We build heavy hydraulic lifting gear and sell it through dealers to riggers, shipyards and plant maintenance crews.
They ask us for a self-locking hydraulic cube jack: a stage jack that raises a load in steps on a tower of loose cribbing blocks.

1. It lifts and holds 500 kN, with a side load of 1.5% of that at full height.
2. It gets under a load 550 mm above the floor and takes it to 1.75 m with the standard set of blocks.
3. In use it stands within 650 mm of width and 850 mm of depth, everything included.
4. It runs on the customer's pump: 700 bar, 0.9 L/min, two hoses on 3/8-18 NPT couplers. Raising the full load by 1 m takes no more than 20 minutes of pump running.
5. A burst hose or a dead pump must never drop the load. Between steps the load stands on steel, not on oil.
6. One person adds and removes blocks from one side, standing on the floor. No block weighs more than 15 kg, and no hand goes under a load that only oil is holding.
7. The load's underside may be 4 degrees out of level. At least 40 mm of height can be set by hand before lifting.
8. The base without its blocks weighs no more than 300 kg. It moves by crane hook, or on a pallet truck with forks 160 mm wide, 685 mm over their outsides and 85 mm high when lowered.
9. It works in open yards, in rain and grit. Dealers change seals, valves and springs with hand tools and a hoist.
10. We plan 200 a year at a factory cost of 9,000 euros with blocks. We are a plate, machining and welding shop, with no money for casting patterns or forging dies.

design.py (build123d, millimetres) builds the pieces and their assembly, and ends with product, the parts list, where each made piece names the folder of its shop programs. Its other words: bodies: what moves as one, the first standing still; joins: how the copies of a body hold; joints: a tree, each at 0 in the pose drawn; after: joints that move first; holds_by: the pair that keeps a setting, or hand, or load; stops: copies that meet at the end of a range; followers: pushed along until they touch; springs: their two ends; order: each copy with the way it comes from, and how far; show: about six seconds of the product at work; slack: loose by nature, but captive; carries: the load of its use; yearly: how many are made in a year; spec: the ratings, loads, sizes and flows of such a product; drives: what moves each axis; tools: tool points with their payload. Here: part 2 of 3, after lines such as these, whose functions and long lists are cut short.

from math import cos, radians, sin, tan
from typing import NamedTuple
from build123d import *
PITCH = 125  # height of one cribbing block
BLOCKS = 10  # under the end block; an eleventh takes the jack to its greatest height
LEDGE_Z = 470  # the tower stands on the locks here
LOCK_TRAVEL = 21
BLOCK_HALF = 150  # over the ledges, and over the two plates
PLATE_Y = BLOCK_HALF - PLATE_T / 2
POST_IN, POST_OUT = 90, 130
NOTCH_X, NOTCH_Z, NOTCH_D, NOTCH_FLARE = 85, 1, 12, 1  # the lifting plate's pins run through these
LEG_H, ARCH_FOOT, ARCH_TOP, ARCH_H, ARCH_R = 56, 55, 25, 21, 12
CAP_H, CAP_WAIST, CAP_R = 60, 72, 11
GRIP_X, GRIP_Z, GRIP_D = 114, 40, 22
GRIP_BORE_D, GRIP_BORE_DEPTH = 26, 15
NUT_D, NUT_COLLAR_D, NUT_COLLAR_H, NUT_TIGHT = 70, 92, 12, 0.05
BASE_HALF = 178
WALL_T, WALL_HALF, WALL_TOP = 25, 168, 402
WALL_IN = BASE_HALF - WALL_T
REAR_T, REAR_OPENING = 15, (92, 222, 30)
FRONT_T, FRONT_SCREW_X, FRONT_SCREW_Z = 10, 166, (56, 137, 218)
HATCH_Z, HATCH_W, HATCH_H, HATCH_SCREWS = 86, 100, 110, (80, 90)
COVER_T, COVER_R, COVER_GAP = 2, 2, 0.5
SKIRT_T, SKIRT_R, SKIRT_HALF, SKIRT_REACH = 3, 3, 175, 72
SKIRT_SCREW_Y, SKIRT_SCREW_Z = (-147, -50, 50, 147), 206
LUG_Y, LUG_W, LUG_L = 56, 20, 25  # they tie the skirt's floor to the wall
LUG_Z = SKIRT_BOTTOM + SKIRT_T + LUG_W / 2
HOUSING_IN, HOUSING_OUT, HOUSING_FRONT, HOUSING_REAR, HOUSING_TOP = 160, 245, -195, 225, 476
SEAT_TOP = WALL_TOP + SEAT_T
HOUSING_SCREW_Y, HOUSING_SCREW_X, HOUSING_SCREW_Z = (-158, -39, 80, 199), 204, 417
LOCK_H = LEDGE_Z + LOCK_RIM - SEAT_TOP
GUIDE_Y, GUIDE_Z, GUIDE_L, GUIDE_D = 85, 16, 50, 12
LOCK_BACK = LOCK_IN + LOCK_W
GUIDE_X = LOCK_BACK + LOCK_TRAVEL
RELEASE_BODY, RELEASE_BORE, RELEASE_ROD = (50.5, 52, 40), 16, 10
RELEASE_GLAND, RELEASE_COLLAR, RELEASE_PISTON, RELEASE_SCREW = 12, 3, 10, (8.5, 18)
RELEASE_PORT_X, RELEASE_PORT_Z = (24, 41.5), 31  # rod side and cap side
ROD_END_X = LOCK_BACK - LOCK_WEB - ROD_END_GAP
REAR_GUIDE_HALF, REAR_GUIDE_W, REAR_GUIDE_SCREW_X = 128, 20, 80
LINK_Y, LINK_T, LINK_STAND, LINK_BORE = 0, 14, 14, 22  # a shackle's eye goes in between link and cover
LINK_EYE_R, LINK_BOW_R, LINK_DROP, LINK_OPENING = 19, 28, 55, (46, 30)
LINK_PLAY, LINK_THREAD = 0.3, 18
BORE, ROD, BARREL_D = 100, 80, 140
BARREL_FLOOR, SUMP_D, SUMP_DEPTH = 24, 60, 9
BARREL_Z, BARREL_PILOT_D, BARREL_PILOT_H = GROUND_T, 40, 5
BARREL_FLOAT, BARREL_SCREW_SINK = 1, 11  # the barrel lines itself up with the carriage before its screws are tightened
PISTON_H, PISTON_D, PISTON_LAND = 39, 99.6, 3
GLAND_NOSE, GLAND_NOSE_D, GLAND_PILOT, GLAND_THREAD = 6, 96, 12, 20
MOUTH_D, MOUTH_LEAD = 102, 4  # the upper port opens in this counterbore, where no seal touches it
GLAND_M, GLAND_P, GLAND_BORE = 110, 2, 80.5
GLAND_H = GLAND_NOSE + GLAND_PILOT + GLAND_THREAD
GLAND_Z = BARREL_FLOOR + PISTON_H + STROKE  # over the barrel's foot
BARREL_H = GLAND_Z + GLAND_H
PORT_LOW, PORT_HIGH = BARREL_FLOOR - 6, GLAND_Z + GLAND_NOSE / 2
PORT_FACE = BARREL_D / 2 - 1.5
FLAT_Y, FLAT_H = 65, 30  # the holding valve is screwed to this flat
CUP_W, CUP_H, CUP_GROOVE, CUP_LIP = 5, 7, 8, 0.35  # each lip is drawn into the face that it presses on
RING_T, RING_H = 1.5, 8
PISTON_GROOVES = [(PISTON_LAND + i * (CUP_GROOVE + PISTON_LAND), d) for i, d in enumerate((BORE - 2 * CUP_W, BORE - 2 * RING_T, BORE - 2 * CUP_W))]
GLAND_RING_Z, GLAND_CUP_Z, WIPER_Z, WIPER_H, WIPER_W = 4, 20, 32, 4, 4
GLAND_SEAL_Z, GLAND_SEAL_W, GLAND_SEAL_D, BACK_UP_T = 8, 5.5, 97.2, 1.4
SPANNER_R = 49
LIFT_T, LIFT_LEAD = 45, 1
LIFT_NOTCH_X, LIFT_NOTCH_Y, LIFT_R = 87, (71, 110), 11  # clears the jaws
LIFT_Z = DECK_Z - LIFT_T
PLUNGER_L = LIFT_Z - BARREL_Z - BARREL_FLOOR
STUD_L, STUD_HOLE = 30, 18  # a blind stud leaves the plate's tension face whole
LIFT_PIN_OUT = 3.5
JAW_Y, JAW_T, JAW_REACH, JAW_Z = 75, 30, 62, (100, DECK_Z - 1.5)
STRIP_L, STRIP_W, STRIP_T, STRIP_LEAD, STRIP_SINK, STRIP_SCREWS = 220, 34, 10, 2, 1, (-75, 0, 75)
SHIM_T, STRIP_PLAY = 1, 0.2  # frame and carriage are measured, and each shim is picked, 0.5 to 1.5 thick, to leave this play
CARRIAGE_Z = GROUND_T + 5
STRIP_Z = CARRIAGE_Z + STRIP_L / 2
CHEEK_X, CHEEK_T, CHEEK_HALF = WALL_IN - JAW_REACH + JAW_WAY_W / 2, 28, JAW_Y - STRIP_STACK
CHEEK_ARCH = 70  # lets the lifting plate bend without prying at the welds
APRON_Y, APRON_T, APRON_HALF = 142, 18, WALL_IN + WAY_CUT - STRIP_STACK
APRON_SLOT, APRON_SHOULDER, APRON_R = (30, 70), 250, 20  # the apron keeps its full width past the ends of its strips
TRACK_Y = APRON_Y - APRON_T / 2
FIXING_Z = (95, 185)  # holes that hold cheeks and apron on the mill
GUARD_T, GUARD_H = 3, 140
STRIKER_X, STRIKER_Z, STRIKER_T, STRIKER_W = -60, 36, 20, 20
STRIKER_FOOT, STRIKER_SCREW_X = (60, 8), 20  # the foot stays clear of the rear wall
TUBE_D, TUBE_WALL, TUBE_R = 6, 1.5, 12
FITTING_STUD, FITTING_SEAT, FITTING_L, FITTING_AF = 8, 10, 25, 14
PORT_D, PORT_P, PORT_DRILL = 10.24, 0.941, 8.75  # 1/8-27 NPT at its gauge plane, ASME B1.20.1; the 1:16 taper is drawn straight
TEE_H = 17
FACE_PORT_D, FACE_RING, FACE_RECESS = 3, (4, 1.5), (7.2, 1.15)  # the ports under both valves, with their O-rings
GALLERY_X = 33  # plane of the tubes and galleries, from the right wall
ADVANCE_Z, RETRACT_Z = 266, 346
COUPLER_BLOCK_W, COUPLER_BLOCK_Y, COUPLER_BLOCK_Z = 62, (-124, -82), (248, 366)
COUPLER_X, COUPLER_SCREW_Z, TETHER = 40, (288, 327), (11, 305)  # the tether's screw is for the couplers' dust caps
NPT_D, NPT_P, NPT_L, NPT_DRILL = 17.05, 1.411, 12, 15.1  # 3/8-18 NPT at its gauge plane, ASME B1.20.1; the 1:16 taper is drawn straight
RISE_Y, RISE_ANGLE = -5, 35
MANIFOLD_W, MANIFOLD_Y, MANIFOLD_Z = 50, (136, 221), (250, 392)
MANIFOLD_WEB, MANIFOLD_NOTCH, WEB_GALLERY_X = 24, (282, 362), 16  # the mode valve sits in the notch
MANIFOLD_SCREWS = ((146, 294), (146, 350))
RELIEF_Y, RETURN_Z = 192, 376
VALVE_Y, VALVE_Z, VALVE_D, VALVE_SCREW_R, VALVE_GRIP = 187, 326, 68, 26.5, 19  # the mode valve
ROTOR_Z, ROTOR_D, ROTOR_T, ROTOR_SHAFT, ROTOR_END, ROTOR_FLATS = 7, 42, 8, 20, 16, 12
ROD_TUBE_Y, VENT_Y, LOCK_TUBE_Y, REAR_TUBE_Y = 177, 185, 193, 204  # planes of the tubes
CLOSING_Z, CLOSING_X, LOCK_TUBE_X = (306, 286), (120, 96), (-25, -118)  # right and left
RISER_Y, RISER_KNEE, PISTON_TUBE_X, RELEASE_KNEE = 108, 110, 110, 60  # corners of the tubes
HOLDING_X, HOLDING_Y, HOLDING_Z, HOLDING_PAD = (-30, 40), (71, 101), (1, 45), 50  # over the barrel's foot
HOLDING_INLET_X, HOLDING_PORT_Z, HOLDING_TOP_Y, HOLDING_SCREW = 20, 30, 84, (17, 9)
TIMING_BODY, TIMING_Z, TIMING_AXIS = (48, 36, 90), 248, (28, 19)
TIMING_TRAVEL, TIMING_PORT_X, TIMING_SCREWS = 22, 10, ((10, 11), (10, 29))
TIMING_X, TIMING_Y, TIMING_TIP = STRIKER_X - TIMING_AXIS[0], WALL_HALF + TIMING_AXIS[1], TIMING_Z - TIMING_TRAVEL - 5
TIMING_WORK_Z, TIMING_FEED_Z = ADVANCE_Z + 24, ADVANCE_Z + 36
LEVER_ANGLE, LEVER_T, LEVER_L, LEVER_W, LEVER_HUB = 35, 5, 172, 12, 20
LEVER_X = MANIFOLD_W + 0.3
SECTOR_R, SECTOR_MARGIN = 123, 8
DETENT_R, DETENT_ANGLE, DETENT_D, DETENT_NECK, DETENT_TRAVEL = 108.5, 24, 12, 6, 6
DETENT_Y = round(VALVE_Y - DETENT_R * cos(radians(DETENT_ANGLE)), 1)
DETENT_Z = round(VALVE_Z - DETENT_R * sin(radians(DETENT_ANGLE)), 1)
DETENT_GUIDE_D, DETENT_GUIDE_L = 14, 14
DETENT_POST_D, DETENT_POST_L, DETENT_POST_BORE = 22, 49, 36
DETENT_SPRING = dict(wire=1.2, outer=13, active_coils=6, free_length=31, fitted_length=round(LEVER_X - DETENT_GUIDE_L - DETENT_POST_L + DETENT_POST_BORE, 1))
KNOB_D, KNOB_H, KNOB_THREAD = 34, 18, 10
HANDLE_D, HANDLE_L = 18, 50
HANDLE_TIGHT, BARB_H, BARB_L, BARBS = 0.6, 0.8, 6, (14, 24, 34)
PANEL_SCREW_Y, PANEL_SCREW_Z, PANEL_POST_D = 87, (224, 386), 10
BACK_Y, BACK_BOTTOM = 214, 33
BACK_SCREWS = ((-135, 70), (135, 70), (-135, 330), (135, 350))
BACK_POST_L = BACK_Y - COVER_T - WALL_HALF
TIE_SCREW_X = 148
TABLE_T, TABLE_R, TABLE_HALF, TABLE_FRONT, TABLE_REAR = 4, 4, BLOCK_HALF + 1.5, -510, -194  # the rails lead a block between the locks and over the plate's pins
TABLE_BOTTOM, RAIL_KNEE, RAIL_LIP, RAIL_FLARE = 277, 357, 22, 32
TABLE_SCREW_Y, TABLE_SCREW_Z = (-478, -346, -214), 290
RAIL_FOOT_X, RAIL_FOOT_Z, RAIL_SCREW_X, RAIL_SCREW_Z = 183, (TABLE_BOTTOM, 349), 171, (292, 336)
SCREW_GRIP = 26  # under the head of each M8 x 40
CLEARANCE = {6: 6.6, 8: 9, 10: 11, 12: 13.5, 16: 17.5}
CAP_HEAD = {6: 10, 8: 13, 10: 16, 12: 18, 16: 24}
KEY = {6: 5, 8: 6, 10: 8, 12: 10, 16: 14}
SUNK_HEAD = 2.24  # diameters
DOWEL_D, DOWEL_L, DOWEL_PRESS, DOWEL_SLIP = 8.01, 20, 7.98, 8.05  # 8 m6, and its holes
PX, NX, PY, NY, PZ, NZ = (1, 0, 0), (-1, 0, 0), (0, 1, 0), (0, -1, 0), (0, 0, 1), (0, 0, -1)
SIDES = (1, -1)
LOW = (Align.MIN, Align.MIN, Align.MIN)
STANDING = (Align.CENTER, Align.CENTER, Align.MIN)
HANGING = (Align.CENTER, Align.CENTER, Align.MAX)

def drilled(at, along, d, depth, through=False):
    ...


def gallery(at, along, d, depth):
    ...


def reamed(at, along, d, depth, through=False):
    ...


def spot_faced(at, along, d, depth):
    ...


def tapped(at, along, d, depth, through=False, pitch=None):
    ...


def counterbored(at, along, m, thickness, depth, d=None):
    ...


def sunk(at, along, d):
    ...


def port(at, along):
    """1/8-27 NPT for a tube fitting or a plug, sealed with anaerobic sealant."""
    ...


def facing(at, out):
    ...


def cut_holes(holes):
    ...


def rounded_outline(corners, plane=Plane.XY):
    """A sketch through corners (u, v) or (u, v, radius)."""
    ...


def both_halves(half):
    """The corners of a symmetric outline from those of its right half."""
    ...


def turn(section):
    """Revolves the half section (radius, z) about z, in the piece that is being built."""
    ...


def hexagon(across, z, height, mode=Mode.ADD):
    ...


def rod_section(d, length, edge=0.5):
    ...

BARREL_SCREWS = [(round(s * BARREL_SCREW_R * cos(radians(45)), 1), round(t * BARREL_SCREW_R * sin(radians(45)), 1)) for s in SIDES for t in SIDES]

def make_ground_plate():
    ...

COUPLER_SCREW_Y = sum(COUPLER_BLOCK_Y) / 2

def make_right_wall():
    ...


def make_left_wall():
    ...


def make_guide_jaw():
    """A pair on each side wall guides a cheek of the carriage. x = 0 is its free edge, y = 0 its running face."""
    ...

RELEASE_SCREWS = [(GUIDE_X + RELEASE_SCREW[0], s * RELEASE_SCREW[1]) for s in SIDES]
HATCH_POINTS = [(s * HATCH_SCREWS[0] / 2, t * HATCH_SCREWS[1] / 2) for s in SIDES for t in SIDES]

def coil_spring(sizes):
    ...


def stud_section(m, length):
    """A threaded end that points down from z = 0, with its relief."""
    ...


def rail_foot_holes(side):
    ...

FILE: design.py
def table_rail(side):
    """x = 0 is its inner face. The flared lip leads a block in; the foot is screwed to the front wall."""
    t, flare, wall = TABLE_T, radians(RAIL_FLARE), -WALL_HALF - FRONT_T
    tip = (RAIL_LIP * sin(flare), RAIL_KNEE + RAIL_LIP * cos(flare))
    foot = RAIL_FOOT_X - TABLE_HALF
    with BuildPart() as rail:
        extrude(rounded_outline([(0, TABLE_BOTTOM), (t, TABLE_BOTTOM), (t, RAIL_KNEE - t * tan(flare / 2), TABLE_R), (tip[0] + t * cos(flare), tip[1] - t * sin(flare)), tip,
                                 (0, RAIL_KNEE, TABLE_R + t)], Plane.XZ.offset(-TABLE_FRONT)), TABLE_REAR - TABLE_FRONT, dir=PY)
        extrude(rounded_outline([(0, TABLE_REAR), (t, TABLE_REAR), (t, wall - t, TABLE_R), (foot, wall - t), (foot, wall), (0, wall, TABLE_R + t)],
                                Plane.XY.offset(RAIL_FOOT_Z[0])), RAIL_FOOT_Z[1] - RAIL_FOOT_Z[0], dir=PZ)
        cut_holes([h for y in TABLE_SCREW_Y for h in drilled((0, y, TABLE_SCREW_Z), PX, CLEARANCE[6], t)])
        cut_holes(rail_foot_holes(1))
        if side < 0:
            mirror(about=Plane.YZ, mode=Mode.REPLACE)
    return rail.part


def make_right_table_rail():
    return table_rail(1)


def make_left_table_rail():
    return table_rail(-1)


# ================================================================ cylinder
GLAND_SEAT = GLAND_Z + GLAND_NOSE + GLAND_PILOT
PILOT_R = BARREL_PILOT_D / 2 - BARREL_FLOAT
BARREL_OUTSIDE = [(0, -BARREL_PILOT_H), (PILOT_R - 1, -BARREL_PILOT_H), (PILOT_R, 1 - BARREL_PILOT_H), (PILOT_R, 0), (BARREL_D / 2 - 1, 0), (BARREL_D / 2, 1),
                  (BARREL_D / 2, BARREL_H - 1), (BARREL_D / 2 - 1, BARREL_H)]
BARREL_INSIDE = [(GLAND_M / 2, BARREL_H), (GLAND_M / 2, GLAND_SEAT + 2 * GLAND_P), (GLAND_M / 2 + 0.25, GLAND_SEAT + 2 * GLAND_P), (GLAND_M / 2 + 0.25, GLAND_SEAT),
                 (MOUTH_D / 2 + 0.8, GLAND_SEAT), (MOUTH_D / 2, GLAND_SEAT - 2.5), (MOUTH_D / 2, GLAND_Z), (BORE / 2, GLAND_Z - MOUTH_LEAD), (BORE / 2, BARREL_FLOOR),
                 (SUMP_D / 2, BARREL_FLOOR), (SUMP_D / 2, BARREL_FLOOR - SUMP_DEPTH), (0, BARREL_FLOOR - SUMP_DEPTH)]


def barrel_holes():
    holes = [h for x, y in BARREL_SCREWS for h in tapped((x, y, 0), PZ, 10, 20)]
    holes += [h for s in SIDES for h in tapped((s * HOLDING_SCREW[0], FLAT_Y, HOLDING_SCREW[1]), NY, 8, 16)]
    holes += drilled((0, FLAT_Y, PORT_LOW), NY, 3.5, FLAT_Y - SUMP_D / 2 + 1)
    holes += spot_faced((0, BARREL_D / 2, PORT_HIGH), NY, 20, BARREL_D / 2 - PORT_FACE) + port((0, PORT_FACE, PORT_HIGH), NY)
    return holes + drilled((0, PORT_FACE, PORT_HIGH), NY, 4, PORT_FACE - MOUTH_D / 2 + 1)


def make_cylinder_barrel():
    with BuildPart() as barrel:
        turn(BARREL_OUTSIDE + BARREL_INSIDE)
        with Locations((0, FLAT_Y, 0)):
            Box(BARREL_D, BARREL_D, FLAT_H, align=(Align.CENTER, Align.MIN, Align.MIN), mode=Mode.SUBTRACT)
        cut_holes(barrel_holes())
    return barrel.part


ROD_R = (ROD - 0.05) / 2
PLUNGER = [(0, 0), (PISTON_D / 2 - 1, 0), (PISTON_D / 2, 1), (PISTON_D / 2, PISTON_H - 1), (PISTON_D / 2 - 1, PISTON_H), (ROD_R, PISTON_H), (ROD_R, PLUNGER_L - 2.5),
           (ROD_R - 1, PLUNGER_L), (0, PLUNGER_L)]
PLUNGER_HOLE = tapped((0, 0, PLUNGER_L), NZ, 16, STUD_HOLE)


def cut_groove(z, width, inner_d, outer_d):
    with BuildSketch(Plane.XZ) as groove:
        with Locations((inner_d / 2, z)):
            Rectangle((outer_d - inner_d) / 2, width, align=(Align.MIN, Align.MIN))
    revolve(groove.sketch, axis=Axis.Z, mode=Mode.SUBTRACT)


def make_plunger():
    """Piston and rod in one; the grooves take a U-cup, a guide ring and a U-cup."""
    with BuildPart() as plunger:
        turn(PLUNGER)
        for z, d in PISTON_GROOVES:
            cut_groove(z, CUP_GROOVE, d, BORE)
        cut_holes(PLUNGER_HOLE)
    return plunger.part


GLAND_SHOULDER = GLAND_NOSE + GLAND_PILOT
GLAND = [(GLAND_BORE / 2, 0), (GLAND_NOSE_D / 2, 0), (GLAND_NOSE_D / 2, GLAND_NOSE), (MOUTH_D / 2 - 0.55, GLAND_NOSE), (MOUTH_D / 2 - 0.05, GLAND_NOSE + 0.5),
         (MOUTH_D / 2 - 0.05, GLAND_SHOULDER), (GLAND_M / 2 - 1.5, GLAND_SHOULDER), (GLAND_M / 2, GLAND_SHOULDER + 1.5), (GLAND_M / 2, GLAND_H - 1.5),
         (GLAND_M / 2 - 1.5, GLAND_H), (GLAND_BORE / 2, GLAND_H)]
GLAND_GROOVES = [(GLAND_RING_Z, RING_H, ROD + 2 * RING_T), (GLAND_CUP_Z, CUP_GROOVE, ROD + 2 * CUP_W), (WIPER_Z, WIPER_H, ROD + 2 * WIPER_W)]
GLAND_HOLES = [h for s in SIDES for h in drilled((s * SPANNER_R, 0, GLAND_H), NZ, 5, 5)]


def make_gland():
    """Its nose is the stop ring at full stroke. Its thread is set with thread locker."""
    with BuildPart() as gland:
        turn(GLAND)
        for z, width, d in GLAND_GROOVES:
            cut_groove(z, width, ROD, d)
        cut_groove(GLAND_SEAL_Z, GLAND_SEAL_W, GLAND_SEAL_D, MOUTH_D)
        cut_holes(GLAND_HOLES)
    return gland.part


# ================================================================ carriage
LIFT_PINS = [(s * NOTCH_X, t * PLATE_Y) for s in SIDES for t in SIDES]
LIFT_FIXING_HOLES = [h for x, y in LIFT_PINS for h in drilled((x, y, LIFT_T), NZ, CLEARANCE[6], LIFT_T, True)]  # they also vent the pins' holes
LIFT_PIN_HOLES = [h for x, y in LIFT_PINS for h in reamed((x, y, LIFT_T), NZ, DOWEL_PRESS, DOWEL_L - LIFT_PIN_OUT + 1.5)]
LIFT_HOLES = tapped((0, 0, 0), PZ, 16, STUD_HOLE)


def lifting_plate_outline():
    near, far = LIFT_NOTCH_Y
    rear = [(POST_OUT, near), (LIFT_NOTCH_X, near, LIFT_R), (LIFT_NOTCH_X, far, LIFT_R), (POST_OUT, far), (POST_OUT, BLOCK_HALF)]
    return rounded_outline(both_halves([*[(x, -y, *r) for x, y, *r in reversed(rear)], *rear]))


def make_lifting_plate():
    with BuildPart() as plate:
        extrude(lifting_plate_outline(), LIFT_T, dir=PZ)
        chamfer(plate.edges().group_by(Axis.Z)[-1].sort_by(Axis.Y)[0], LIFT_LEAD)
        cut_holes(LIFT_HOLES + LIFT_FIXING_HOLES + LIFT_PIN_HOLES)
    return plate.part


CHEEK_HOLES = [h for s in SIDES for z in STRIP_SCREWS for h in tapped((CHEEK_T / 2, s * CHEEK_HALF, STRIP_Z + z), (0, -s, 0), 6, 13)]


CHEEK_FIXING_HOLES = [h for s in SIDES for z in FIXING_Z for h in drilled((CHEEK_T, s * CHEEK_ARCH / 2, z), NX, CLEARANCE[8], CHEEK_T, True)]


def way_edge(half, stock):
    """The edge that a strip is screwed to; a blank has stock on it."""
    top = CARRIAGE_Z + STRIP_L
    return [(half + stock, CARRIAGE_Z), (half + stock, top), *[(half, top)] * (stock > 0)]


def cheek_outline(stock=0):
    with BuildSketch(Plane.YZ) as outline:
        add(rounded_outline(both_halves([*way_edge(CHEEK_HALF, stock), (CHEEK_HALF, LIFT_Z)])))
        with Locations((0, LIFT_Z)):
            SlotOverall(2 * CHEEK_ARCH, CHEEK_ARCH, rotation=90, mode=Mode.SUBTRACT)
    return outline.sketch


def make_carriage_cheek():
    """The two cheeks take the tower's fore-and-aft sway and its twist to the jaws."""
    with BuildPart() as cheek:
        extrude(cheek_outline(), CHEEK_T, dir=PX)
        cut_holes(CHEEK_HOLES + CHEEK_FIXING_HOLES)
    return cheek.part


APRON_HOLES = ([h for s in SIDES for z in STRIP_SCREWS for h in tapped((s * APRON_HALF, -APRON_T / 2, STRIP_Z + z), (-s, 0, 0), 6, 13)]
               + [h for s in SIDES for h in tapped((STRIKER_X + s * STRIKER_SCREW_X, 0, STRIKER_Z + STRIKER_T / 2), NY, 6, APRON_T, True)])
APRON_FIXING_HOLES = [h for s in SIDES for z in FIXING_Z for h in drilled((s * POST_IN, 0, z), NY, CLEARANCE[8], APRON_T, True)]


def apron_outline(stock=0):
    """The two cylinder tubes pass through its slot."""
    (half, top), neck = APRON_SLOT, APRON_SHOULDER + APRON_HALF - POST_OUT
    with BuildSketch(Plane.XZ) as outline:
        add(rounded_outline(both_halves([(half, top, APRON_R), (half, CARRIAGE_Z), *way_edge(APRON_HALF, stock),
                                         (APRON_HALF, APRON_SHOULDER), (POST_OUT, neck, APRON_R), (POST_OUT, LIFT_Z)])))
    return outline.sketch


def make_carriage_apron():
    """It runs between the side walls, and takes the tower's sideways sway to them. y = 0 is its rear face."""
    with BuildPart() as apron:
        extrude(apron_outline(), APRON_T, dir=NY)
        cut_holes(APRON_HOLES + APRON_FIXING_HOLES)
    return apron.part


def guard_outline():
    return rounded_outline(both_halves([(POST_OUT, -GUARD_H, 6), (POST_OUT, 0)]), Plane.XZ)


def make_carriage_guard():
    """Keeps hands out from under the raised plate. y = 0 is its rear face."""
    with BuildPart() as guard:
        extrude(guard_outline(), GUARD_T, dir=NY)
    return guard.part


STRIP_HOLES = [h for x in STRIP_SCREWS for h in drilled((x, 0, STRIP_T), NZ, CLEARANCE[6], STRIP_T, True) + sunk((x, 0, STRIP_T), NZ, SUNK_HEAD * 6 + 2 * STRIP_SINK)]


def make_wear_strip(width):
    """Graphite plugs lubricate it; its screws lie under the running face."""
    with BuildPart() as strip:
        Box(STRIP_L, width, STRIP_T, align=STANDING)
        chamfer(strip.edges().filter_by(Axis.Y).group_by(Axis.Z)[-1], STRIP_LEAD)
        cut_holes(STRIP_HOLES)
    return strip.part


def make_strip_shim():
    with BuildPart() as shim:
        with BuildSketch():
            RectangleRounded(STRIP_L, STRIP_W, 2)
            with Locations(*[(x, 0) for x in STRIP_SCREWS]):
                Circle(CLEARANCE[6] / 2, mode=Mode.SUBTRACT)
        extrude(amount=SHIM_T)
    return shim.part


STRIKER_HOLES = (tapped((0, TIMING_Y - APRON_Y, STRIKER_T), NZ, 8, STRIKER_T, True)
                 + [h for s in SIDES for h in drilled((s * STRIKER_SCREW_X, STRIKER_FOOT[1], STRIKER_T / 2), NY, CLEARANCE[6], STRIKER_FOOT[1], True)])


def striker_outline():
    (width, foot), half = STRIKER_FOOT, STRIKER_W / 2
    return rounded_outline(both_halves([(width / 2, 0), (width / 2, foot), (half, foot, 3), (half, TIMING_Y - APRON_Y + half, 4)]))


def make_striker():
    """Its bolt pushes the timing valve over the last part of the stroke. y = 0 is the apron."""
    with BuildPart() as striker:
        extrude(striker_outline(), STRIKER_T, dir=PZ)
        cut_holes(STRIKER_HOLES)
    return striker.part


# ================================================================ oil circuit
def coupler_block_holes():
    """x = 0 is the right wall."""
    front, rear = COUPLER_BLOCK_Y
    holes = tapped((TETHER[0], front, TETHER[1]), PY, 6, 14)
    for z in (ADVANCE_Z, RETRACT_Z):
        holes += tapped((COUPLER_X, front, z), PY, NPT_D, NPT_L + 3, pitch=NPT_P) + gallery((COUPLER_X, front, z), PY, NPT_DRILL, 22)
        holes += port((GALLERY_X, rear, z), NY) + gallery((GALLERY_X, rear, z), NY, PORT_DRILL, 24)
    return holes + [h for z in COUPLER_SCREW_Z for h in counterbored((COUPLER_BLOCK_W, COUPLER_SCREW_Y, z), NX, 8, COUPLER_BLOCK_W, 9)]


def make_coupler_block():
    (front, rear), (bottom, top) = COUPLER_BLOCK_Y, COUPLER_BLOCK_Z
    with BuildPart() as block:
        with Locations((0, front, bottom)):
            Box(COUPLER_BLOCK_W, rear - front, top - bottom, align=LOW)
        cut_holes(coupler_block_holes())
    return block.part


VALVE_PORT_R = (REAR_TUBE_Y - VALVE_Y) / cos(radians(LEVER_ANGLE / 2))
VALVE_PORTS = [(0, 0), *[(REAR_TUBE_Y - VALVE_Y, s * round(VALVE_PORT_R * sin(radians(LEVER_ANGLE / 2)), 1)) for s in SIDES]]  # to the timing valve, retract, advance
VALVE_SCREWS = [(x * VALVE_SCREW_R, y * VALVE_SCREW_R) for x, y, _ in (PX, PY, NX, NY)]
MANIFOLD_PORTS = [  # y, z and depth of the drilling: vent, piston side, right and left closing, release, rod side
    (VENT_Y, ADVANCE_Z, GALLERY_X), (REAR_TUBE_Y, ADVANCE_Z, GALLERY_X), *[(REAR_TUBE_Y, z, WEB_GALLERY_X) for z in CLOSING_Z],
    (VALVE_Y, VALVE_Z, WEB_GALLERY_X), (ROD_TUBE_Y, RETURN_Z, GALLERY_X)]
MANIFOLD_LINK = (REAR_TUBE_Y, RETURN_Z, GALLERY_X)  # plugged; it takes retract oil to the mode valve


def manifold_holes():
    """Advance oil goes to the holding valve, the cap sides of the release cylinders and the timing valve's vent.
    Retract oil goes to the rod side and the relief valve. The mode valve has a port on each. x = 0 is the right wall."""
    front, (bottom, top), x = MANIFOLD_Y[0], MANIFOLD_Z, GALLERY_X
    holes = [h for z in (ADVANCE_Z, RETURN_Z) for h in port((x, front, z), PY) + gallery((x, front, z), PY, 7, REAR_TUBE_Y + 4 - front)]
    for end, along, (_, z) in ((top, NZ, VALVE_PORTS[1]), (bottom, PZ, VALVE_PORTS[2])):
        holes += port((WEB_GALLERY_X, REAR_TUBE_Y, end), along) + gallery((WEB_GALLERY_X, REAR_TUBE_Y, end), along, 6, abs(VALVE_Z + z - end))
    holes += [h for y, z, depth in (*MANIFOLD_PORTS, MANIFOLD_LINK) for h in port((0, y, z), PX) + gallery((0, y, z), PX, 5, depth)]
    holes += [h for y, z in VALVE_PORTS for h in gallery((MANIFOLD_WEB, VALVE_Y + y, VALVE_Z + z), NX, FACE_PORT_D, MANIFOLD_WEB - WEB_GALLERY_X)]
    holes += [h for y, z in VALVE_SCREWS for h in tapped((MANIFOLD_WEB, VALVE_Y + y, VALVE_Z + z), NX, 6, 13)]
    holes += tapped((MANIFOLD_W, RELIEF_Y, RETURN_Z), NX, 12, 9, pitch=1.5) + drilled((MANIFOLD_W, RELIEF_Y, RETURN_Z), NX, 5, MANIFOLD_W - x)
    return holes + [h for y, z in MANIFOLD_SCREWS for h in drilled((MANIFOLD_WEB, y, z), NX, CLEARANCE[8], MANIFOLD_WEB, True)]


def make_manifold():
    (front, rear), (bottom, top), (low, high) = MANIFOLD_Y, MANIFOLD_Z, MANIFOLD_NOTCH
    with BuildPart() as block:
        with Locations((0, front, bottom)):
            Box(MANIFOLD_W, rear - front, top - bottom, align=LOW)
        with Locations((MANIFOLD_WEB, front, low)):
            Box(MANIFOLD_W, rear - front, high - low, align=LOW, mode=Mode.SUBTRACT)
        cut_holes(manifold_holes())
    return block.part


def on_sector(radius, angle):
    """A point of the lever, whose arm runs along -x; the angle counts downward from the arm."""
    return (-radius * cos(radians(angle)), -radius * sin(radians(angle)))


def make_mode_lever():
    """The locking pin's neck runs in the arc; its collar drops into either end. Barbs hold the grip."""
    up, down = DETENT_ANGLE - LEVER_ANGLE, DETENT_ANGLE
    with BuildPart() as lever:
        with BuildSketch():
            with BuildLine():
                ThreePointArc(on_sector(SECTOR_R, up - SECTOR_MARGIN), on_sector(SECTOR_R, 0), on_sector(SECTOR_R, down + SECTOR_MARGIN))
                Polyline(on_sector(SECTOR_R, down + SECTOR_MARGIN), on_sector(LEVER_HUB, 90), on_sector(LEVER_HUB, -90), on_sector(SECTOR_R, up - SECTOR_MARGIN))
            make_face()
            Circle(LEVER_HUB)
            Rectangle(LEVER_L, LEVER_W, align=(Align.MAX, Align.CENTER))
            for s in SIDES:
                for x in BARBS:
                    add(rounded_outline([(x - LEVER_L - BARB_L, s * LEVER_W / 2), (x - LEVER_L, s * LEVER_W / 2), (x - LEVER_L, s * (LEVER_W / 2 + BARB_H))][::s]))
            SlotArc(Edge.make_three_point_arc(on_sector(DETENT_R, up), on_sector(DETENT_R, 0), on_sector(DETENT_R, down)), DETENT_NECK + 0.6, mode=Mode.SUBTRACT)
            with Locations(on_sector(DETENT_R, up), on_sector(DETENT_R, down)):
                Circle(DETENT_D / 2 + 0.2, mode=Mode.SUBTRACT)
            add(Circle(ROTOR_END / 2 + 0.1, mode=Mode.PRIVATE) & Rectangle(2 * ROTOR_END, ROTOR_FLATS + 0.2, mode=Mode.PRIVATE), mode=Mode.SUBTRACT)
        extrude(amount=LEVER_T)
    return lever.part


DETENT_POST = [*stud_section(10, 12), (DETENT_POST_D / 2, 0), (DETENT_POST_D / 2, DETENT_POST_L - 0.5), (DETENT_POST_D / 2 - 0.5, DETENT_POST_L), (0, DETENT_POST_L)]
DETENT_POST_HOLES = spot_faced((0, 0, DETENT_POST_L), NZ, DETENT_GUIDE_D + 0.2, DETENT_POST_BORE) + drilled((0, DETENT_POST_D / 2, 6), NY, 5, DETENT_POST_D, True)


def make_pin_post():
    with BuildPart() as post:
        turn(DETENT_POST)
        cut_holes(DETENT_POST_HOLES)
    return post.part


KNOB_X = HOUSING_OUT + DETENT_TRAVEL
PIN_NECK = KNOB_X - BASE_HALF - LEVER_X  # from the back of the lever to the knob
LOCKING_PIN = [(0, -DETENT_GUIDE_L), (DETENT_GUIDE_D / 2 - 0.5, -DETENT_GUIDE_L), (DETENT_GUIDE_D / 2, 0.5 - DETENT_GUIDE_L), (DETENT_GUIDE_D / 2, 0), (DETENT_D / 2, 0),
               (DETENT_D / 2, LEVER_T - 0.5), (DETENT_D / 2 - 0.5, LEVER_T), (DETENT_NECK / 2, LEVER_T), (DETENT_NECK / 2, PIN_NECK + KNOB_THREAD - 0.75),
               (DETENT_NECK / 2 - 0.75, PIN_NECK + KNOB_THREAD), (0, PIN_NECK + KNOB_THREAD)]


def make_locking_pin():
    with BuildPart() as pin:
        turn(LOCKING_PIN)
    return pin.part


def make_pin_spring():
    return coil_spring(DETENT_SPRING)


TUBE_X, MANIFOLD_SEAT = BASE_HALF + GALLERY_X, BASE_HALF - FITTING_SEAT
TIMING_SEAT, TIMING_TOP = TIMING_X + TIMING_BODY[0] + FITTING_SEAT, TIMING_Z + TIMING_BODY[2]
RELEASE_TUBE_X, RELEASE_TUBE_Z = [GUIDE_X + x for x in RELEASE_PORT_X], SEAT_TOP + RELEASE_PORT_Z
HOLDING_SEAT, HOLDING_TUBE_Z = HOLDING_Y[1] + FITTING_SEAT, BARREL_Z + HOLDING_PORT_Z
TEE_X, TEE_Z = TIMING_X + TIMING_PORT_X, TIMING_TOP + TEE_H


def jog(offset):
    """How far a tube runs while it steps aside."""
    return round(offset / tan(radians(RISE_ANGLE)), 1)


def lock_tube_way(side, port_x, y, x, z, end):
    """From a release cylinder to the back, across, down to the level z, and along it to its end."""
    return [(side * port_x, RELEASE_BODY[1] / 2 + FITTING_SEAT, RELEASE_TUBE_Z), (side * port_x, y, RELEASE_TUBE_Z), (x, y, RELEASE_TUBE_Z), (x, y, z), (end, y, z)]


TUBES = {  # the corners of each tube's centre line
    "Advance tube": [(TUBE_X, COUPLER_BLOCK_Y[1] + FITTING_SEAT, ADVANCE_Z), (TUBE_X, MANIFOLD_Y[0] - FITTING_SEAT, ADVANCE_Z)],
    "Retract tube": [(TUBE_X, COUPLER_BLOCK_Y[1] + FITTING_SEAT, RETRACT_Z), (TUBE_X, RISE_Y, RETRACT_Z), (TUBE_X, RISE_Y + jog(RETURN_Z - RETRACT_Z), RETURN_Z),
                     (TUBE_X, MANIFOLD_Y[0] - FITTING_SEAT, RETURN_Z)],
    "Piston side tube": [(HOLDING_INLET_X, HOLDING_SEAT, HOLDING_TUBE_Z), (HOLDING_INLET_X, REAR_TUBE_Y, HOLDING_TUBE_Z), (PISTON_TUBE_X, REAR_TUBE_Y, HOLDING_TUBE_Z),
                         (PISTON_TUBE_X, REAR_TUBE_Y, ADVANCE_Z), (MANIFOLD_SEAT, REAR_TUBE_Y, ADVANCE_Z)],
    "Rod side tube": [(0, HOLDING_SEAT, HOLDING_TUBE_Z), (0, ROD_TUBE_Y, HOLDING_TUBE_Z), (0, ROD_TUBE_Y, RETURN_Z), (MANIFOLD_SEAT, ROD_TUBE_Y, RETURN_Z)],
    "Riser tube": [(0, HOLDING_TOP_Y, BARREL_Z + HOLDING_Z[1] + FITTING_SEAT), (0, HOLDING_TOP_Y, RISER_KNEE), (0, RISER_Y, RISER_KNEE + jog(RISER_Y - HOLDING_TOP_Y)),
                   (0, RISER_Y, BARREL_Z + PORT_HIGH), (0, PORT_FACE + FITTING_SEAT, BARREL_Z + PORT_HIGH)],
    "Release tube": [(TIMING_SEAT, VALVE_Y, TIMING_FEED_Z), (RELEASE_KNEE, VALVE_Y, TIMING_FEED_Z), (RELEASE_KNEE + jog(VALVE_Z - TIMING_FEED_Z), VALVE_Y, VALVE_Z),
                     (MANIFOLD_SEAT, VALVE_Y, VALVE_Z)],
    "Vent tube": [(TIMING_SEAT, VENT_Y, ADVANCE_Z), (MANIFOLD_SEAT, VENT_Y, ADVANCE_Z)],
    **{f"{name} lock tube": lock_tube_way(s, RELEASE_TUBE_X[0], LOCK_TUBE_Y, x, TEE_Z, TEE_X + s * FITTING_SEAT) for name, s, x in zip(("Right", "Left"), SIDES, LOCK_TUBE_X)},
    **{f"{name} closing tube": lock_tube_way(s, RELEASE_TUBE_X[1], REAR_TUBE_Y, x, z, MANIFOLD_SEAT) for name, s, x, z in zip(("Right", "Left"), SIDES, CLOSING_X, CLOSING_Z)},
}


def tube(name):
    """The origin is the tube's first end."""
    corners = [Vector(p) - Vector(TUBES[name][0]) for p in TUBES[name]]
    with BuildPart() as piece:
        with BuildLine() as way:
            FilletPolyline(*corners, radius=TUBE_R) if len(corners) > 2 else Line(*corners)
        with BuildSketch(Plane(corners[0], z_dir=corners[1])):
            Circle(TUBE_D / 2)
            Circle(TUBE_D / 2 - TUBE_WALL, mode=Mode.SUBTRACT)
        sweep(path=way.line)
    return piece.part


def make_advance_tube():
    return tube("Advance tube")


def make_retract_tube():
    return tube("Retract tube")


def make_piston_side_tube():
    return tube("Piston side tube")


def make_rod_side_tube():
    return tube("Rod side tube")


def make_riser_tube():
    return tube("Riser tube")


def make_release_tube():
    return tube("Release tube")


def make_vent_tube():
    return tube("Vent tube")


def make_right_lock_tube():
    return tube("Right lock tube")


def make_left_lock_tube():
    return tube("Left lock tube")


def make_right_closing_tube():
    return tube("Right closing tube")


def make_left_closing_tube():
    return tube("Left closing tube")


# ================================================================ bought: screws and pins
def shank(m, length):
    return [(0, -length), (m / 2 - 0.6, -length), (m / 2, 0.6 - length)]


def make_cap_screw(m, length):
    with BuildPart() as screw:
        r = CAP_HEAD[m] / 2
        turn([*shank(m, length), (m / 2, 0), (r, 0), (r, 0.9 * m), (r - 0.1 * m, m), (0, m)])
        hexagon(KEY[m], m, -0.55 * m, Mode.SUBTRACT)
    return screw.part


def make_countersunk_screw(m, length):
    with BuildPart() as screw:
        r = SUNK_HEAD * m / 2
        turn([*shank(m, length), (m / 2, m / 2 - r), (r, 0), (0, 0)])
        hexagon(round(0.62 * m + 0.2), 0, -0.4 * m, Mode.SUBTRACT)
    return screw.part


def make_button_screw(length):
    with BuildPart() as screw:
        turn([*shank(6, length), (3, 0), (5.25, 0), (5.25, 0.5), (4.4, 2.2, 4), (2.4, 3.3), (0, 3.3)])
        hexagon(4, 3.3, -2.1, Mode.SUBTRACT)
    return screw.part


def make_set_screw(m, length):
    with BuildPart() as screw:
        turn([*shank(m, length), (m / 2, 0), (0, 0)])
        hexagon(m / 2, 0, -0.6 * m, Mode.SUBTRACT)
    return screw.part


def make_hexagon_bolt(m, length, across, height):
    with BuildPart() as bolt:
        turn([*shank(m, length), (m / 2, 0), (0, 0)])
        hexagon(across, 0, height)
    return bolt.part


def make_hexagon_nut(m, across, height):
    with BuildPart() as nut:
        hexagon(across, 0, height)
        Hole(m / 2)
    return nut.part


def make_lock_nut():
    with BuildPart() as nut:
        hexagon(10, 0, 5.2)
        Cylinder(4.5, 7, align=STANDING)
        Hole(3)
    return nut.part


def make_ring(bore, outside, height):
    """A washer, a guide ring or a back-up ring."""
    with BuildPart() as ring:
        Cylinder(outside / 2, height, align=STANDING)
        Hole(bore / 2)
    return ring.part


def make_dowel():
    with BuildPart() as dowel:
        turn(rod_section(DOWEL_D, DOWEL_L, 0.8))
    return dowel.part


def make_shoulder_screw(d, length, m, thread, head, height):
    with BuildPart() as screw:
        neck = 0.39 * m
        turn([*shank(m, thread), (m / 2, -3), (neck, -3), (neck, 0), (d / 2 - 0.02, 0), (d / 2 - 0.02, length), (head / 2, length), (head / 2, length + height - 0.5),
              (head / 2 - 0.5, length + height), (0, length + height)])
        hexagon(d / 2, length + height, -0.6 * height, Mode.SUBTRACT)
    return screw.part


def make_standoff():
    with BuildPart() as standoff:
        hexagon(10, 0, BACK_POST_L)
        turn([*shank(6, 10), (3, 0), (0, 0)])
        cut_holes(tapped((0, 0, BACK_POST_L), NZ, 6, 12))
    return standoff.part


# ================================================================ bought: seals and oil parts
def make_u_cup(bore):
    """The heel lies on z = 0, the lips open to +z."""
    r, w, h = bore / 2, CUP_W, CUP_H
    with BuildPart() as seal:
        turn([(r + 0.05 * w, 0), (r + 0.95 * w, 0), (r + 0.95 * w, 0.4 * h), (r + w + CUP_LIP, 0.8 * h), (r + 0.9 * w, h), (r + 0.7 * w, h), (r + 0.5 * w, 0.55 * h),
              (r + 0.3 * w, h), (r + 0.1 * w, h), (r - CUP_LIP, 0.8 * h), (r + 0.05 * w, 0.4 * h)])
    return seal.part


def make_wiper():
    r = ROD / 2
    with BuildPart() as wiper:
        turn([(r + 1, 0), (r + WIPER_W, 0), (r + WIPER_W, WIPER_H), (ROD_R, WIPER_H), (ROD_R, WIPER_H - 1)])
    return wiper.part


def make_o_ring(bore, cord):
    with BuildPart() as ring:
        Torus((bore + cord) / 2, cord / 2)
    return ring.part


def make_tube_fitting():
    """Stud, hexagon and union nut of a twin-ferrule fitting; z = 0 is the port's face."""
    with BuildPart() as fitting:
        turn([*shank(PORT_D, FITTING_STUD), (PORT_D / 2, FITTING_SEAT), (0, FITTING_SEAT)])
        hexagon(FITTING_AF, 0, 6)
        hexagon(FITTING_AF, FITTING_SEAT - 1, FITTING_L - FITTING_SEAT + 1)
        with Locations((0, 0, FITTING_L)):
            CounterBoreHole(2, TUBE_D / 2, FITTING_L - FITTING_SEAT)
    return fitting.part

def make_tube_tee():
    """A male branch tee, whose run lies along x; z = 0 is the port's face."""
    with BuildPart() as tee:
        turn([*shank(PORT_D, FITTING_STUD), (PORT_D / 2, TEE_H), (0, TEE_H)])
        with Locations((0, 0, TEE_H)):
            Box(2 * FITTING_SEAT, FITTING_AF - 2, FITTING_AF - 2)
        for s in SIDES:
            with BuildSketch(Plane((s * (FITTING_SEAT - 1), 0, TEE_H), x_dir=PZ, z_dir=(s, 0, 0))):
                RegularPolygon(FITTING_AF / 2, 6, major_radius=False)
            extrude(amount=FITTING_L - FITTING_SEAT + 1)
            cut_holes(drilled((s * FITTING_L, 0, TEE_H), (-s, 0, 0), TUBE_D, FITTING_L - FITTING_SEAT))
        cut_holes(drilled((-FITTING_SEAT, 0, TEE_H), PX, 4, 2 * FITTING_SEAT) + drilled((0, 0, TEE_H), NZ, 3.5, TEE_H + FITTING_STUD))
    return tee.part


def make_plug():
    with BuildPart() as plug:
        turn([*shank(PORT_D, FITTING_STUD), (PORT_D / 2, 0), (0, 0)])
        hexagon(4.8, 0, -4, Mode.SUBTRACT)
    return plug.part


def make_coupler():
    """Female half, 3/8-18 NPT; z = 0 is the port's face."""
    with BuildPart() as coupler:
        turn([*shank(NPT_D, NPT_L), (NPT_D / 2, 0), (11, 0), (11, 14), (13, 14), (13, 28), (15.5, 30), (15.5, 51), (14, 53), (0, 53)])
        hexagon(24, 2, 10)
        with Locations((0, 0, 53)):
            CounterBoreHole(3, 9, 22)
    return coupler.part


def face_port(at, along, depth):
    return drilled(at, along, FACE_PORT_D, depth) + spot_faced(at, along, *FACE_RECESS)


HOLDING_PORTS = [*port((0, HOLDING_TOP_Y, HOLDING_Z[1]), NZ), *[h for x in (0, HOLDING_INLET_X) for h in port((x, HOLDING_Y[1], HOLDING_PORT_Z), NY)]]


def make_holding_valve():
    """A counterbalance valve, flanged straight onto the barrel. The rod side's oil runs through it and pilots it. Its poppet is."""
    (left, right), (front, rear), (bottom, top) = HOLDING_X, HOLDING_Y, HOLDING_Z
    inlet, outlet = Vector(HOLDING_INLET_X, front + 5, HOLDING_PORT_Z), Vector(0, front + 5, PORT_LOW)
    with BuildPart() as valve:
        with Locations((left, front, bottom)):
            Box(right - left, rear - front, top - bottom, align=LOW)
        with Locations((-HOLDING_PAD / 2, FLAT_Y, bottom)):
            Box(HOLDING_PAD, front - FLAT_Y, FLAT_H - 2 * bottom, align=LOW)
        with BuildSketch(Plane((right, (front + rear) / 2, HOLDING_PORT_Z), x_dir=PZ, z_dir=PX)):
            RegularPolygon(11, 6, major_radius=False)
        extrude(amount=16)
        cut_holes(HOLDING_PORTS + drilled((0, rear, HOLDING_PORT_Z), NY, 5, rear - HOLDING_TOP_Y + 3) + drilled((0, HOLDING_TOP_Y, top), NZ, 4, top - HOLDING_PORT_Z))
        cut_holes(drilled((inlet.X, rear, inlet.Z), NY, 5, rear - front - 2) + drilled(inlet, outlet - inlet, 4, (outlet - inlet).length + 2) + face_port((0, FLAT_Y, PORT_LOW), PY, outlet.Y - FLAT_Y))
        for s in SIDES:
            cut_holes(counterbored((s * HOLDING_SCREW[0], rear, HOLDING_SCREW[1]), NY, 8, rear - FLAT_Y, rear - FLAT_Y - SCREW_GRIP, 14))
    return valve.part


VALVE_H, ROTOR_TIP = MANIFOLD_W - MANIFOLD_WEB, LEVER_X + LEVER_T - 0.3 - MANIFOLD_WEB
ROTOR_HOLE = tapped((0, 0, ROTOR_TIP), NZ, 6, 12)


def make_mode_valve():
    """z = 0 is its mounting face."""
    with BuildPart() as body:
        turn([(0, 0), (VALVE_D / 2, 0), (VALVE_D / 2, VALVE_H), (ROTOR_SHAFT / 2, VALVE_H), (ROTOR_SHAFT / 2, ROTOR_Z + ROTOR_T), (ROTOR_D / 2, ROTOR_Z + ROTOR_T),
              (ROTOR_D / 2, ROTOR_Z), (0, ROTOR_Z)])
        cut_holes([h for x, y in VALVE_PORTS for h in face_port((x, y, 0), PZ, ROTOR_Z)])
        cut_holes([h for x, y in VALVE_SCREWS for h in counterbored((x, y, VALVE_H), NZ, 6, VALVE_H, VALVE_H - VALVE_GRIP)])
    return body.part


def make_mode_valve_rotor():
    """Its groove joins the middle port to retract when the lever is down, and drains it to advance when the lever is up."""
    shoulder, play = LEVER_X - MANIFOLD_WEB, 0.02
    low, high = ROTOR_Z + play, ROTOR_Z + ROTOR_T - play
    with BuildPart() as rotor:
        turn([(0, low), (ROTOR_D / 2 - play, low), (ROTOR_D / 2 - play, high), (ROTOR_SHAFT / 2 - play, high), (ROTOR_SHAFT / 2 - play, shoulder), (ROTOR_END / 2, shoulder),
              (ROTOR_END / 2, ROTOR_TIP), (0, ROTOR_TIP)])
        with BuildSketch(Plane.XY.offset(ROTOR_Z)):
            with PolarLocations(VALVE_PORT_R / 2, 1, -LEVER_ANGLE / 2):
                SlotCenterToCenter(VALVE_PORT_R, FACE_PORT_D + 1)
        extrude(amount=ROTOR_T / 2, mode=Mode.SUBTRACT)
        with Locations((0, 0, shoulder)):
            with GridLocations(0, ROTOR_FLATS + ROTOR_END, 1, 2):
                Box(ROTOR_END, ROTOR_END, LEVER_T, align=STANDING, mode=Mode.SUBTRACT)
        cut_holes(ROTOR_HOLE)
    return rotor.part


def make_relief_valve():
    with BuildPart() as valve:
        turn([*shank(12, 8), (6, 0), (9, 0), (9, 34), (4, 40), (2, 48), (0, 48)])
        hexagon(20, 2, 26)
        cut_holes(drilled((0, 0, -8), PZ, 4, 20))
    return valve.part


RELEASE_PORTS = [h for x in RELEASE_PORT_X for s in SIDES for h in port((x, s * RELEASE_BODY[1] / 2, RELEASE_PORT_Z), (0, -s, 0))]
RELEASE_ROD_L = GUIDE_X + RELEASE_GLAND - ROD_END_X
ROD_END_HOLE = tapped((0, 0, 0), PZ, 6, 17)


def make_release_cylinder():
    """x = 0 faces the lock. Oil on the rod side draws the piston back."""
    (_, width, height), z = RELEASE_BODY, RELEASE_PORT_Z
    floor = RELEASE_GLAND + RELEASE_COLLAR + RELEASE_PISTON + LOCK_TRAVEL
    with BuildPart() as body:
        Box(*RELEASE_BODY, align=(Align.MIN, Align.CENTER, Align.MIN))
        cut_holes(drilled((0, 0, GUIDE_Z), PX, RELEASE_ROD, RELEASE_GLAND) + drilled((RELEASE_GLAND, 0, GUIDE_Z), PX, RELEASE_BORE, floor - RELEASE_GLAND) + RELEASE_PORTS)
        for x, mouth in zip(RELEASE_PORT_X, (RELEASE_GLAND + 1.5, floor - 0.5)):
            cut_holes(drilled((x, -width / 2, z), PY, 4, width) + drilled((min(x, mouth - 1.5), 0, z), PX, 3, abs(x - mouth) + 1.5) + drilled((mouth, 0, z), NZ, 2.8, z - GUIDE_Z))
        for s in SIDES:
            cut_holes(counterbored((RELEASE_SCREW[0], s * RELEASE_SCREW[1], height), NZ, 8, height, height - SCREW_GRIP, 14))
    return body.part


def make_release_piston():
    """z = 0 is the end of its rod."""
    rod, collar, piston, front = RELEASE_ROD / 2 - 0.02, RELEASE_ROD / 2 + 1, RELEASE_BORE / 2 - 0.02, RELEASE_ROD_L + RELEASE_COLLAR
    with BuildPart() as ram:
        turn([(0, 0), (rod, 0), (rod, RELEASE_ROD_L), (collar, RELEASE_ROD_L), (collar, front), (piston, front), (piston, front + RELEASE_PISTON), (0, front + RELEASE_PISTON)])
        cut_holes(ROD_END_HOLE)
    return ram.part


TIMING_BORE, TIMING_WAY = 12, 5
TIMING_WAIST = (ADVANCE_Z - TIMING_Z + 0.5, TIMING_FEED_Z - TIMING_Z - 5.5)  # the vent shuts after 2 of travel, the feed opens after 3
TIMING_VALVE_PORTS = [*[h for y, z in ((VENT_Y, ADVANCE_Z), (VALVE_Y, TIMING_FEED_Z)) for h in port((TIMING_BODY[0], y - WALL_HALF, z - TIMING_Z), NX)],
                      *port((TIMING_PORT_X, LOCK_TUBE_Y - WALL_HALF, TIMING_BODY[2]), NZ)]


def make_timing_valve():
    """A 3/2 valve: the release cylinders' rod sides are joined to advance at rest, and to the mode valve when the plunger is pushed in. Its spring is."""
    (width, depth, height), (x, y) = TIMING_BODY, TIMING_AXIS
    work, tube_y = TIMING_WORK_Z - TIMING_Z, LOCK_TUBE_Y - WALL_HALF
    with BuildPart() as body:
        Box(*TIMING_BODY, align=LOW)
        cut_holes(drilled((x, y, 0), PZ, 10, 4) + drilled((x, y, 4), PZ, TIMING_BORE, height - 8))
        for hole in TIMING_VALVE_PORTS:
            cut_holes([hole] + drilled(hole.at, hole.along, TIMING_WAY, width - x if hole.along == NX else height - work + 1))
        cut_holes(drilled((TIMING_PORT_X - 3, tube_y - 1, work), PX, TIMING_WAY, x - TIMING_PORT_X + 3))
        for at_x, at_z in TIMING_SCREWS:
            cut_holes(counterbored((at_x, depth, at_z), NY, 8, depth, depth - SCREW_GRIP))
    return body.part


def make_timing_plunger():
    """z = 0 is the valve's bottom."""
    r, tip, (low, high) = TIMING_BORE / 2 - 0.02, TIMING_TIP - TIMING_Z, TIMING_WAIST
    top = TIMING_BODY[2] - 4 - TIMING_TRAVEL
    with BuildPart() as plunger:
        turn([(0, tip), (4, tip), (4.98, tip + 1), (4.98, 4), (r, 4), (r, low), (3, low), (3, high), (r, high), (r, top), (0, top)])
    return plunger.part


# ================================================================ bought: knobs and lifting links
def make_pin_knob():
    with BuildPart() as knob:
        turn([(0, 0), (KNOB_D / 2, 0, 4), (KNOB_D / 2, KNOB_H, 9), (0, KNOB_H)])
        cut_holes(tapped((0, 0, 0), PZ, DETENT_NECK, KNOB_THREAD))
    return knob.part


def make_lever_grip():
    """z = 0 is the end of the lever."""
    with BuildPart() as grip:
        turn([(0, 4 - HANDLE_L), (HANDLE_D / 2 - 1, 4 - HANDLE_L, 1), (HANDLE_D / 2, 4, 5), (0, 4)])
        Box(LEVER_W - HANDLE_TIGHT, LEVER_T - HANDLE_TIGHT, HANDLE_L, align=HANGING, mode=Mode.SUBTRACT)
    return grip.part


def make_lifting_link():
    """It hangs along -y from its eye."""
    with BuildPart() as link:
        with BuildSketch():
            Circle(LINK_EYE_R)
            with Locations((0, -LINK_DROP)):
                Circle(LINK_BOW_R)
            lean = (LINK_BOW_R - LINK_EYE_R) / LINK_DROP
            flank = (1 - lean**2) ** 0.5
            Polygon(*both_halves([(LINK_BOW_R * flank, LINK_BOW_R * lean - LINK_DROP), (LINK_EYE_R * flank, LINK_EYE_R * lean)]), align=None)
            with Locations((0, 7 - LINK_DROP)):
                SlotOverall(*LINK_OPENING, rotation=90, mode=Mode.SUBTRACT)
        extrude(amount=LINK_T)
        fillet(link.edges().filter_by(Axis.Z, reverse=True), 4.5)
        Hole(LINK_BORE / 2 + 0.1)
    return link.part


LINK_BUSH_L = LINK_STAND + LINK_T + LINK_PLAY + 3


def make_link_pivot():
    """The link's bush with its captive bolt."""
    r, flange = LINK_BORE / 2, LINK_BORE / 2 + 3
    with BuildPart() as pivot:
        turn([*shank(12, LINK_THREAD), (6, 0), (flange, 0), (flange, LINK_STAND - LINK_PLAY), (r, LINK_STAND - LINK_PLAY), (r, LINK_BUSH_L - 3), (flange, LINK_BUSH_L - 3),
              (flange, LINK_BUSH_L), (0, LINK_BUSH_L)])
        hexagon(18, LINK_BUSH_L, 7.5)
    return pivot.part


# ================================================================ places
END_Z = LEDGE_Z + BLOCKS * PITCH
END_TOP = END_Z + LEG_H + CAP_H
NUT_TOP = END_TOP + NUT_COLLAR_H
FRONT_Y = -WALL_HALF - FRONT_T
LOCK_AXIS_Z = SEAT_TOP + GUIDE_Z
LEVER_DIR = (0, cos(radians(LEVER_ANGLE)), sin(radians(LEVER_ANGLE)))
TURNS = (Rot(0, 0, 0), Rot(0, 0, 180))  # right then left, or front then rear


def clocked(at, out, across):
    return Location(Plane(at, x_dir=across, z_dir=out))


if __name__ == "__main__":
    levels = [Pos(0, 0, LEDGE_Z + i * PITCH) for i in range(BLOCKS)]
    plates = [level * t * Pos(0, -PLATE_Y, 0) for level in levels for t in TURNS]
    legs = [t * Pos(0, -PLATE_Y, END_Z) for t in TURNS]
    guides = [t * Pos(0, s * GUIDE_Y, 0) for t in TURNS for s in SIDES]
    flags = [clocked((s * LOCK_BACK, 0, SEAT_TOP + LOCK_H / 2), (0, 0, s), (s, 0, 0)) for s in SIDES]
    links = [clocked((s * HOUSING_OUT, LINK_Y, HOUSING_SCREW_Z), (s, 0, 0), (0, s, 0)) for s in SIDES]
    plunger, gland = Pos(0, 0, BARREL_Z + BARREL_FLOOR), Pos(0, 0, BARREL_Z + GLAND_Z)
    valve = clocked((BASE_HALF + MANIFOLD_WEB, VALVE_Y, VALVE_Z), PX, PY)
    rotor = valve * Rot(0, 0, LEVER_ANGLE)
    lever = rotor * Pos(0, 0, LEVER_X - MANIFOLD_WEB)
    rod_ends = [t * facing((ROD_END_X, 0, LOCK_AXIS_Z), NX) for t in TURNS]
    detent = facing((BASE_HALF, DETENT_Y, DETENT_Z), PX)
    timing, striker = Pos(TIMING_X, WALL_HALF, TIMING_Z), Pos(STRIKER_X, APRON_Y, STRIKER_Z)
    strips = [*[clocked((s * CHEEK_X, t * CHEEK_HALF, STRIP_Z), (0, t, 0), PZ) for s in SIDES for t in SIDES],
              *[clocked((s * APRON_HALF, TRACK_Y, STRIP_Z), (s, 0, 0), PZ) for s in SIDES]]
    grips = [facing((s * GRIP_X, t * (BLOCK_HALF - GRIP_BORE_DEPTH), END_Z + LEG_H + GRIP_Z), (0, t, 0)) for s in SIDES for t in SIDES]
    table_screws = [clocked((s * TABLE_HALF, y, TABLE_SCREW_Z), (s, 0, 0), PY) for s in SIDES for y in TABLE_SCREW_Y]
    jaws = [clocked((s * (WALL_IN - JAW_REACH), t * JAW_Y, sum(JAW_Z) / 2), (0, 0, s * t), (s, 0, 0)) for s in SIDES for t in SIDES]
    fittings = [
        clocked((0, PORT_FACE, BARREL_Z + PORT_HIGH), PY, PX), Pos(0, HOLDING_TOP_Y, BARREL_Z + HOLDING_Z[1]),
        *[clocked((x, HOLDING_Y[1], HOLDING_TUBE_Z), PY, PZ) for x in (0, HOLDING_INLET_X)],
        *[clocked((s * x, RELEASE_BODY[1] / 2, RELEASE_TUBE_Z), PY, PZ) for s in SIDES for x in RELEASE_TUBE_X],
        *[clocked((TIMING_X + TIMING_BODY[0], y, z), PX, PZ) for y, z in ((VENT_Y, ADVANCE_Z), (VALVE_Y, TIMING_FEED_Z))],
        *[clocked((BASE_HALF, y, z), NX, PZ) for y, z, _ in MANIFOLD_PORTS],
        *[clocked((TUBE_X, MANIFOLD_Y[0], z), NY, PX) for z in (ADVANCE_Z, RETURN_Z)],
        *[clocked((TUBE_X, COUPLER_BLOCK_Y[1], z), PY, PX) for z in (ADVANCE_Z, RETRACT_Z)]]
    plugs = [*[facing((s * x, -RELEASE_BODY[1] / 2, RELEASE_TUBE_Z), NY) for s in SIDES for x in RELEASE_TUBE_X],
             *[facing((BASE_HALF + WEB_GALLERY_X, REAR_TUBE_Y, z), out) for z, out in zip(MANIFOLD_Z, (NZ, PZ))], facing((BASE_HALF, *MANIFOLD_LINK[:2]), NX)]
    port_rings = [facing((0, FLAT_Y, BARREL_Z + PORT_LOW), PY), *[valve * Pos(x, y, 0) for x, y in VALVE_PORTS]]
    cap_screws = [
        *[t * Pos(x, y, SEAT_TOP + SCREW_GRIP) for t in TURNS for x, y in RELEASE_SCREWS],
        *[Pos(s * REAR_GUIDE_SCREW_X, WALL_HALF - REAR_T / 2, SEAT_TOP + SCREW_GRIP) for s in SIDES],
        *[timing * facing((x, SCREW_GRIP, z), PY) for x, z in TIMING_SCREWS],
        *[facing((BASE_HALF + MANIFOLD_WEB, y, z), PX) for y, z in MANIFOLD_SCREWS],
        *[facing((s * HOLDING_SCREW[0], FLAT_Y + SCREW_GRIP, BARREL_Z + HOLDING_SCREW[1]), PY) for s in SIDES],
        *[t * facing((WALL_IN, s * LUG_Y, LUG_Z), NX) for t in TURNS for s in SIDES]]
    cover_screws = [
        *[facing((x, FRONT_Y - COVER_T, HATCH_Z + z), NY) for x, z in HATCH_POINTS],
        *[t * facing((BASE_HALF + SKIRT_T, y, SKIRT_SCREW_Z), PX) for t in TURNS for y in SKIRT_SCREW_Y],
        *[facing((s * HOUSING_OUT, y, HOUSING_SCREW_Z), (s, 0, 0)) for s in SIDES for y in HOUSING_SCREW_Y],
        *[facing((s * HOUSING_SCREW_X, HOUSING_FRONT, HOUSING_SCREW_Z), NY) for s in SIDES],
        *[facing((s * x, HOUSING_REAR, HOUSING_SCREW_Z), PY) for x in (HOUSING_SCREW_X, TIE_SCREW_X) for s in SIDES],
        *[facing((x, BACK_Y, z), PY) for x, z in BACK_SCREWS],
        *[facing((HOUSING_OUT, PANEL_SCREW_Y, z), PX) for z in PANEL_SCREW_Z],
        facing((BASE_HALF + TETHER[0], COUPLER_BLOCK_Y[0], TETHER[1]), NY), lever * Pos(0, 0, LEVER_T + 1.6)]

    def each(piece, places):
        return [place * piece for place in places]

    assembly = Compound(children=[
        Pos(0, 0, 0) * make_ground_plate(),  # Ground plate-1
        Pos(BASE_HALF, 0, 0) * make_right_wall(),  # Right wall-1
        Pos(-BASE_HALF, 0, 0) * make_left_wall(),  # Left wall-1
        *each(make_guide_jaw(), jaws),  # Guide jaw
